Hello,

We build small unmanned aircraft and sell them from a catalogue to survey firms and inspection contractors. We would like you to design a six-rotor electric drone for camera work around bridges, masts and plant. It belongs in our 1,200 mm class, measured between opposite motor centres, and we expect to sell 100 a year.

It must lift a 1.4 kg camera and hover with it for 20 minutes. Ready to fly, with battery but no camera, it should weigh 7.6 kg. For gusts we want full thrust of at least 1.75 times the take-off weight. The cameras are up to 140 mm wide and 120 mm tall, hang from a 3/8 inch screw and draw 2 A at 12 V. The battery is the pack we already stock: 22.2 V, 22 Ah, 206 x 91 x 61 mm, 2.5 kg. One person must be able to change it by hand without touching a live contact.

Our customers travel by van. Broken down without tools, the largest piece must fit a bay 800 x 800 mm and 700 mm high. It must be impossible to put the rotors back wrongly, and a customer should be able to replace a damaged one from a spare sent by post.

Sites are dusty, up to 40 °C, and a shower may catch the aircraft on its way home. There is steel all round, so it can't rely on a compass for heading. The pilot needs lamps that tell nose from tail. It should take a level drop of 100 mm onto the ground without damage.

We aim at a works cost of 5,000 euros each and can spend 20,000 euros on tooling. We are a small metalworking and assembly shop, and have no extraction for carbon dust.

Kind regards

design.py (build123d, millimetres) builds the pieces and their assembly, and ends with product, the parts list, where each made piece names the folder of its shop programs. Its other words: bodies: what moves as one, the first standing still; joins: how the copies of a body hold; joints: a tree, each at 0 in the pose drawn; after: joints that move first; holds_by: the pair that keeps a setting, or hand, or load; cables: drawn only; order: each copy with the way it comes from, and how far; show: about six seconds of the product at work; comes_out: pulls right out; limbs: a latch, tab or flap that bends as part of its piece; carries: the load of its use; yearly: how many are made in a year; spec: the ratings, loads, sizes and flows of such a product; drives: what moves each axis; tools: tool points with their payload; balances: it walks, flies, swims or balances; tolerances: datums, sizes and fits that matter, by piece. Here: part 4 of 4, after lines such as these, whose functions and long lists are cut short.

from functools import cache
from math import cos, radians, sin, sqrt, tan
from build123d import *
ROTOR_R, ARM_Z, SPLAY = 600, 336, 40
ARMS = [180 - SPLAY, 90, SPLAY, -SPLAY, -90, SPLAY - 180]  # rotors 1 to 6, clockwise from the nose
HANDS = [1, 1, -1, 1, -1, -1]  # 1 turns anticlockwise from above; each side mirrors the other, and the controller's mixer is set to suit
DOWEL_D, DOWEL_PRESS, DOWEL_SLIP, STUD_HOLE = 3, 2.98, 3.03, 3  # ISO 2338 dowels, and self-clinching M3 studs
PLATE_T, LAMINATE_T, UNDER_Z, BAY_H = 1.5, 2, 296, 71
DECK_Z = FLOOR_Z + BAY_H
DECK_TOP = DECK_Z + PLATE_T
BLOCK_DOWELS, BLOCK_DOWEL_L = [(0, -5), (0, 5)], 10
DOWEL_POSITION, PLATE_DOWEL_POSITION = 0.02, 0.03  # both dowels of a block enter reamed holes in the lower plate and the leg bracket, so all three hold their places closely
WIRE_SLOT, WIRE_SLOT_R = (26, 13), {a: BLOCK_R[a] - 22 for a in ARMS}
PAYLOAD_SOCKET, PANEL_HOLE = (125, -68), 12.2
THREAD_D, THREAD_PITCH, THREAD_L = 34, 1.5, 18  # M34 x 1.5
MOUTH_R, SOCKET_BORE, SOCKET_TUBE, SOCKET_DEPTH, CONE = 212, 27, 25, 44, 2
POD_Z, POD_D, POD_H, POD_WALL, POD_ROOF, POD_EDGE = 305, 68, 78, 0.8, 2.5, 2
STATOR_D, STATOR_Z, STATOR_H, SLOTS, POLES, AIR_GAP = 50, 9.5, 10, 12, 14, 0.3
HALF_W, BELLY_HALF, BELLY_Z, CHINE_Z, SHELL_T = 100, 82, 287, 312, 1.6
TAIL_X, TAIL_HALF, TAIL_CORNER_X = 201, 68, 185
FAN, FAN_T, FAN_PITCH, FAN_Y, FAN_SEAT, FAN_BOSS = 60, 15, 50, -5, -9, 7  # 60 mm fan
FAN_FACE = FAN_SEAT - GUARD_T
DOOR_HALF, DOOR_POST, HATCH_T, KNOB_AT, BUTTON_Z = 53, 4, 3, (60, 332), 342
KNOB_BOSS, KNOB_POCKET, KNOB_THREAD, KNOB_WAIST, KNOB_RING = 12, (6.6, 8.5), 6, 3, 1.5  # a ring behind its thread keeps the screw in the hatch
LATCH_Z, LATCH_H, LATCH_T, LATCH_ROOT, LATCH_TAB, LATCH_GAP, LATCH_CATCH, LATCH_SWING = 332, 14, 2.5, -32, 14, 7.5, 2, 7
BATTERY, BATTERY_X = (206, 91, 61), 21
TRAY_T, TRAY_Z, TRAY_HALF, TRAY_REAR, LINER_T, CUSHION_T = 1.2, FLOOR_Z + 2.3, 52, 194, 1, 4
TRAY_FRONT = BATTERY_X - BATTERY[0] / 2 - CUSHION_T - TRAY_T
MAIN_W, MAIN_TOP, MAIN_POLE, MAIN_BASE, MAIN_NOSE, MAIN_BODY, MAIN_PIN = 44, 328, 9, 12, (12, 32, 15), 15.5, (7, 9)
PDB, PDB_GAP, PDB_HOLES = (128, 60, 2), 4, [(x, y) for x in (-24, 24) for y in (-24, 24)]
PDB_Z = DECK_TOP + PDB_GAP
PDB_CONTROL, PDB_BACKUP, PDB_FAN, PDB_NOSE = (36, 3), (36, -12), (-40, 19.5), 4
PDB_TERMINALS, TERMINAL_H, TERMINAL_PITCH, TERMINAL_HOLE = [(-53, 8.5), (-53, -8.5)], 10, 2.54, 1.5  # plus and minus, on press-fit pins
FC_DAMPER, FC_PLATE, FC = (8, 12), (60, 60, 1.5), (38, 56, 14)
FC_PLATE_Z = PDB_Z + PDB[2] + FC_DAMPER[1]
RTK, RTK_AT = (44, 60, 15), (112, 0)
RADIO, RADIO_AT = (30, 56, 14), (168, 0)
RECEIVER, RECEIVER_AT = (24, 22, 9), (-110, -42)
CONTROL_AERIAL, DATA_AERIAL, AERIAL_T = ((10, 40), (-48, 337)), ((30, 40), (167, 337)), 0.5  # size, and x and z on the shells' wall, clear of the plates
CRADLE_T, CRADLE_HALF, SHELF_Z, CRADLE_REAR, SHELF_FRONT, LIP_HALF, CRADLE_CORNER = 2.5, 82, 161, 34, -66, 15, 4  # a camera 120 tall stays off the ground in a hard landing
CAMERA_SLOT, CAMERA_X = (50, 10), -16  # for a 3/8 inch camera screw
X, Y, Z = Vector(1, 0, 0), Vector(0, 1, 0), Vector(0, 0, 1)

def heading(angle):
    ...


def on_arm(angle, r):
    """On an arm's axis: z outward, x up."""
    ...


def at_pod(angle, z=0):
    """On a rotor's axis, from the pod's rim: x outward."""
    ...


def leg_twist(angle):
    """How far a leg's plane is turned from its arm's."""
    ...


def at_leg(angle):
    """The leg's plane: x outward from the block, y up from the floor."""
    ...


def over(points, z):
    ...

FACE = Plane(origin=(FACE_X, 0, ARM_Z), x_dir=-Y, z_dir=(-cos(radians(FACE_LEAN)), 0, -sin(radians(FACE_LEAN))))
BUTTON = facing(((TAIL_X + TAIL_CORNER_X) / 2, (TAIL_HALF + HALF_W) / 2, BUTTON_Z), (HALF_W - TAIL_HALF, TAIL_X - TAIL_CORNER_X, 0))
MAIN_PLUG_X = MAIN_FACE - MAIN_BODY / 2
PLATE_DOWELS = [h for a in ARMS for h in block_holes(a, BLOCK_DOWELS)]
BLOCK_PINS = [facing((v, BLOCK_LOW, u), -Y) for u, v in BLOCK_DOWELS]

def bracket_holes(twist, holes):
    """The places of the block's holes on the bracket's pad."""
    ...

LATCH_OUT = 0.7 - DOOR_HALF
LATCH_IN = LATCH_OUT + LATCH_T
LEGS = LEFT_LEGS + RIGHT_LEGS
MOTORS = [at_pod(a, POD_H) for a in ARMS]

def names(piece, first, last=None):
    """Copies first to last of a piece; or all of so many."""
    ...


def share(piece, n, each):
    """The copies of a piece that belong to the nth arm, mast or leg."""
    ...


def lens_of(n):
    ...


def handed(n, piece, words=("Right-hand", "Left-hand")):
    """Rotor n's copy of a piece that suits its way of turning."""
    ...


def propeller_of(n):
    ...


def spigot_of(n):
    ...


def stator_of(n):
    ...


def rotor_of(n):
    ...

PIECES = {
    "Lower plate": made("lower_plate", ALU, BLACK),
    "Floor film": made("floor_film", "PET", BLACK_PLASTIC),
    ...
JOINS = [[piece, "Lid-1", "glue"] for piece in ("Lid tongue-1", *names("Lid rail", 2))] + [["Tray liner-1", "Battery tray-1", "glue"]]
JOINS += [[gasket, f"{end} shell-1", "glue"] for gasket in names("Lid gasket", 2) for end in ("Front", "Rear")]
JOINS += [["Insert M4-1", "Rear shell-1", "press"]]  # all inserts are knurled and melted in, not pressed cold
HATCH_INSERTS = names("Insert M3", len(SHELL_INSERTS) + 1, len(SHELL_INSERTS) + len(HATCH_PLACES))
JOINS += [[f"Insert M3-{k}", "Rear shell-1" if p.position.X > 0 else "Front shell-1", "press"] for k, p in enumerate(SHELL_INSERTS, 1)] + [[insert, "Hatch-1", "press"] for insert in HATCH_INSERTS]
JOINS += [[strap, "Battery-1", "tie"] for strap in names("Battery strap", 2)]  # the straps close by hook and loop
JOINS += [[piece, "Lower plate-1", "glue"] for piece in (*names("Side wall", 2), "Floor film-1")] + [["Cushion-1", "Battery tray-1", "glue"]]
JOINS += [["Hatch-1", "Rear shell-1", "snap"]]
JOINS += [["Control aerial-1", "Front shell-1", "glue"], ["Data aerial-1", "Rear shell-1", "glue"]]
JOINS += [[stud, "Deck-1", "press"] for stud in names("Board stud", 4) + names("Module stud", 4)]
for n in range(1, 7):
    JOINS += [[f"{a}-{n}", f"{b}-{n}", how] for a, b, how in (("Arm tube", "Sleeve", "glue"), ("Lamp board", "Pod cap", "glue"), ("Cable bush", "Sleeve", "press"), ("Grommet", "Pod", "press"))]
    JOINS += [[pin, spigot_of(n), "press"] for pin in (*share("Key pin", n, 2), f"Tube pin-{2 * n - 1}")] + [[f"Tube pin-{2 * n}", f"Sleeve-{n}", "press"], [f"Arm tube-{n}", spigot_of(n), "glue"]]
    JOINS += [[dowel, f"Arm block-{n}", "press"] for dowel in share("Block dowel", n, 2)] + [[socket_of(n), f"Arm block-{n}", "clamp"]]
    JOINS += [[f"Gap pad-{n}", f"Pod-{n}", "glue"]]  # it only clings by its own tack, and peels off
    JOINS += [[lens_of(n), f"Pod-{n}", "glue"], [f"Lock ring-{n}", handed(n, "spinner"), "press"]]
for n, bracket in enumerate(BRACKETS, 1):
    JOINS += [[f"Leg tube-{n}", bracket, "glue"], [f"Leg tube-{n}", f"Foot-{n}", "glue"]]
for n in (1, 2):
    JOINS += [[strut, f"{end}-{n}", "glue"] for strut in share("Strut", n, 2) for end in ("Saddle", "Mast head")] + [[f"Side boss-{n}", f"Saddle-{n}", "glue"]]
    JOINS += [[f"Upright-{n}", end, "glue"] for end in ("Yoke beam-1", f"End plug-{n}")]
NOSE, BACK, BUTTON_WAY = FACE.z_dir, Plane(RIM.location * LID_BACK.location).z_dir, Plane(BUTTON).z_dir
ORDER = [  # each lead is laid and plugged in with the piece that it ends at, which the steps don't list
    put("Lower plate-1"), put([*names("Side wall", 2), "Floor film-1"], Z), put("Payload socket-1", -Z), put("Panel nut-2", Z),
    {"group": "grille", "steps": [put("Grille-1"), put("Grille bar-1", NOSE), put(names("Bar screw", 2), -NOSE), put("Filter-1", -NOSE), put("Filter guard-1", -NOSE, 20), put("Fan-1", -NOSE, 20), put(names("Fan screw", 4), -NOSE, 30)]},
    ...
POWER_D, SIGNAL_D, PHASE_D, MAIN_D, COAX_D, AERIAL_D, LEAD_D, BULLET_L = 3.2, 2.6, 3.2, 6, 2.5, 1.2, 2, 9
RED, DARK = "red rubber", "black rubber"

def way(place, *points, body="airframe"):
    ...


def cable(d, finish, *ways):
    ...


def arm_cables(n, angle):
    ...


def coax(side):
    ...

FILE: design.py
def deck_cables():
    port, front, rear, board = FC_PLATE_Z + FC_PLATE[2] + FC[2] / 2, 3 - FC[0] / 2, FC[0] / 2 - 3, PDB_Z + PDB[2]
    fan, button = (FACE.location * Pos(-FAN / 2, FAN_Y + 14, FAN_FACE - FAN_T + 3)).position, (BUTTON * Pos(0, 0, -14)).position
    leads = [[((rear, y, port), X), ((x, y, board + 4), -Z)] for x, y in (PDB_CONTROL, PDB_BACKUP)]
    leads.append([((front, -20, port), -X), ((-70, -30, DECK_TOP + 17), (-1, -0.4, -0.3)), ((RECEIVER_AT[0] + RECEIVER[0] / 2 - 3, RECEIVER_AT[1], DECK_TOP + RECEIVER[2] / 2), -X)])
    leads.append([((rear, -21, port), X), ((RTK_AT[0] - RTK[0] / 2 + 3, 0, DECK_TOP + RTK[2] / 2), X)])
    leads.append([((RTK_AT[0] + RTK[0] / 2 - 3, 0, DECK_TOP + RTK[2] / 2), X), ((RADIO_AT[0] - RADIO[0] / 2 + 3, 0, DECK_TOP + RADIO[2] / 2), X)])
    leads.append([((rear, 17, port), X), ((RTK_AT[0], 48, DECK_TOP + 14), (1, 0.3, -0.3)), ((140, 56, DECK_Z - 2), (0.4, 0.2, -1)), ((160, 81, BUTTON_Z + 2), (1, 0.2, 0)), (button, BUTTON_WAY)])
    leads.append([(fan, Y), ((-116, 44, DECK_Z - 8), (0.5, 0, 1)), ((-90, 30, DECK_TOP + 16), (1, -0.4, 0.3)), ((PDB_FAN[0] - 12, PDB_FAN[1], board + 16), X), ((*PDB_FAN, board + 4), -Z)])
    leads.append([((PDB[0] / 2, 0, board + 2.5), X), ((82, -22, DECK_TOP + 5), (0.2, -1, 0)), ((106, -50, DECK_TOP + 10), (1, -0.5, 0)), ((PAYLOAD_SOCKET[0], -60, DECK_Z - 4), -Z), ((*PAYLOAD_SOCKET, UNDER_Z + 14), -Z)])
    cables = [cable(LEAD_D, "grey rubber", way(Pos(), *lead)) for lead in leads]
    wall, slot = SHELL_T + AERIAL_T - HALF_W, heading(ARMS[5]) * WIRE_SLOT_R[ARMS[5]] + heading(ARMS[5] + 90) * 2.3
    control = [((RECEIVER_AT[0] + RECEIVER[0] / 2 - 3, RECEIVER_AT[1] - 7, DECK_TOP + RECEIVER[2] / 2), X), ((slot.X - 8, slot.Y + 3, DECK_TOP + 7), (1, -0.4, 0)), ((slot.X, slot.Y, DECK_Z - 2), -Z),
               ((CONTROL_AERIAL[1][0], -80, DECK_Z - 16), -Y), ((CONTROL_AERIAL[1][0], wall, DECK_Z - 16), -Y)]
    data = [((RADIO_AT[0] - RADIO[0] / 2 + 3, -20, DECK_TOP + RADIO[2] / 2), -X), ((143, -36, DECK_TOP + 7), -Y), ((146, -56, DECK_Z - 2), -Z), ((157, -80, DECK_Z - 18), (0.4, -1, 0)), ((DATA_AERIAL[1][0] - 6, wall, DECK_Z - 18), -Y)]
    cables += [cable(AERIAL_D, "brown plastic", way(Pos(), *lead)) for lead in (control, data)]
    for side, finish, (x, lug) in zip((1, -1), (RED, DARK), PDB_TERMINALS):
        y, face, top = side * MAIN_POLE, BATTERY_X - BATTERY[0] / 2, board + TERMINAL_H - 2
        cables.append(cable(MAIN_D, finish, way(Pos(), ((face + 3, y, MAIN_TOP + 22), -X), ((TRAY_FRONT - MAIN_BASE + 3, y, MAIN_TOP), -Z), body="drawer")))
        cables.append(cable(MAIN_D, finish, way(Pos(), ((MAIN_PLUG_X, y, MAIN_TOP), Z), ((MAIN_PLUG_X, y, top - 24), Z), ((MAIN_PLUG_X + 28, y, top), X), ((x - 6, lug, top), X))))
    return cables


CABLES = [c for n, a in enumerate(ARMS, 1) for c in arm_cables(n, a)] + [coax(1), coax(-1)] + deck_cables()

HOVER_TORQUE, PEAK_TORQUE, PEAK_RPM, PEAK_AMPS, PAYLOAD_KG = 0.45, 0.9, 4600, 25, 1.4  # a rotor lifts 17 N at 3250 rpm, and 34 N at the peak: twice its share of the take-off mass
PEAK_THRUST, HARD_LANDING, SOLE_U = 34, 295, 371  # newtons on a rotor, and on each foot after a level drop of 100; the blocks turn both into pull and push in the two plates
DRAWER = ["Battery tray-1", "Tray liner-1", "Battery-1", "Battery socket-1", "Hatch-1", "Cushion-1", *HATCH_INSERTS, *names("Tray screw", 4), *names("Battery strap", 2)]
ROTORS, ARM_PULL = [f"rotor {n}" for n in range(1, 7)], 39
KNOB_TURN = round(360 * (KNOB_POCKET[1] - KNOB_RING) / 0.7)


def arm_bodies(n):
    singles = ("Spigot O-ring", "Collar O-ring", "Arm plug", "Arm tube", "Sleeve", "Cable bush", "Pod", "Pod cap", "Lamp board", "Speed controller", "Gap pad", "Grommet")
    screws = [copy for piece, each in (("Sleeve", 2), ("Motor", 4), ("Speed controller", 3), ("Cap", 3)) for copy in share(f"{piece} screw", n, each)]
    root = [spigot_of(n), *share("Key pin", n, 2), *share("Tube pin", n, 2), f"Connector screw-{2 * n}"]
    return {f"collar {n}": [f"Collar-{n}"], f"arm {n}": root + [f"{piece}-{n}" for piece in singles] + [lens_of(n), *screws, *stator_of(n)], f"rotor {n}": rotor_of(n) + [propeller_of(n), handed(n, "spinner"), f"Lock ring-{n}"]}


def arm_joints(n, angle):
    root = {"on": "airframe", "at": list(on_arm(angle, MOUTH_R).position), "axis": list(heading(angle)), "comes_out": True}
    off = round(360 * ARM_PULL / THREAD_PITCH)  # the collar leaves its thread after twelve turns, and then slides out with its arm
    return [{"name": f"collar {n}", "type": "screw", "moves": f"collar {n}", "pitch": THREAD_PITCH, "range": [0, off], **root},
            {"name": f"arm {n}", "type": "slide", "moves": f"arm {n}", "range": [0, ARM_PULL], "after": {f"collar {n}": off}, "holds_by": [f"Collar-{n}", spigot_of(n)], **root},
            {"name": f"rotor {n}", "type": "hinge", "on": f"arm {n}", "moves": f"rotor {n}", "at": list(at_pod(angle, POD_H + STATOR_Z).position), "axis": [0, 0, 1]}]


def spin(turns, yaw=0):
    """So many turns of each rotor; the anticlockwise ones run ahead to yaw."""
    return {rotor: 360 * hand * (turns + yaw * (hand > 0)) for rotor, hand in zip(ROTORS, HANDS)}


def dowel_holes(places, d, position=DOWEL_POSITION):
    return {"features": [{"at": list((place * Pos(0, 0, -PLATE_T / 2)).position), "d": d, "size": "H7", "position": position} for place in places]}


product = {
    "name": "Industrial hexacopter",
    "yearly": 100,
    "pieces": PIECES,
    "bodies": {"airframe": ["Lower plate-1"], "drawer": DRAWER, "knob": ["Thumb screw-1", "Retaining ring-1"], **{body: members for n in range(1, 7) for body, members in arm_bodies(n).items()}},
    "joins": JOINS,
    "joints": [joint for n, a in enumerate(ARMS, 1) for joint in arm_joints(n, a)] + [
        {"name": "knob", "type": "screw", "on": "drawer", "moves": "knob", "at": [TAIL_X, *KNOB_AT], "axis": [1, 0, 0], "pitch": 0.7, "range": [0, KNOB_TURN]},
        {"name": "drawer", "type": "slide", "on": "airframe", "moves": "drawer", "at": [TRAY_REAR, 0, TRAY_Z], "axis": [1, 0, 0], "range": [0, 330], "comes_out": True, "after": {"knob": KNOB_TURN, "latch": LATCH_SWING}, "holds_by": ["Hatch-1", "Rear shell-1"]}],
    "limbs": [{"name": "latch", "of": "Hatch-1", "box": [[-DOOR_HALF - 4, LATCH_Z - LATCH_H / 2 - 0.3, LATCH_ROOT + 1.5], [LATCH_IN + 1, LATCH_Z + LATCH_H / 2 + 0.3, LATCH_TAB + 1]],
               "at": [TAIL_X + LATCH_ROOT + 1.5, LATCH_OUT + LATCH_T / 2, LATCH_Z], "axis": [0, 0, 1], "range": [0, LATCH_SWING]}],
    "drives": [{"joint": rotor, "by": [f"Motor stator-{n}", f"Motor magnets-{n}"], "rated": HOVER_TORQUE, "peak": PEAK_TORQUE, "speed": PEAK_RPM * 6, "brake": False} for n, rotor in enumerate(ROTORS, 1)],
    "tools": [{"on": "Payload cradle-1", "at": [CAMERA_X, 0, SHELF_Z], "payload_kg": PAYLOAD_KG}],
    "balances": True,
    "carries": [{"on": ["Payload cradle-1"], "newtons": PAYLOAD_KG * 9.8}],
    "tolerances": {"Arm block": dowel_holes(BLOCK_PINS, DOWEL_PRESS), "Lower plate": dowel_holes(over(PLATE_DOWELS, PLATE_T), DOWEL_SLIP, PLATE_DOWEL_POSITION),
                   **{f"{hand} leg bracket": dowel_holes(bracket_holes(leg_twist(angle), BLOCK_DOWELS), DOWEL_SLIP) for hand, angle in (("Left", SPLAY), ("Right", -SPLAY))}},
    "cables": CABLES,
    "order": ORDER,
    "show": [{"move": spin(1), "seconds": 1.5}, {"light": True, "seconds": 0.5}, {"move": spin(6), "seconds": 2, "steady": True}, {"move": spin(11, 2), "seconds": 2, "steady": True}],
    # Cut from solid aluminium this one weighs 8.7 kg, and its leads 0.3 more; thrust, watts and hours are for the 10.4 kg that it then takes off with.
    "spec": {"grams": 7600, "volts": 22.2, "watts": 1170, "run_hours": 0.33,
             "loads": [{"on": "Pod-2", "newtons": PEAK_THRUST, "way": [0, 0, 1], "at": list(MOTORS[1].position)},
                       {"on": "Foot-1", "newtons": HARD_LANDING, "way": [0, 0, 1], "at": list((at_leg(LEGS[0]) * Pos(SOLE_U, 0)).position)}]},
}
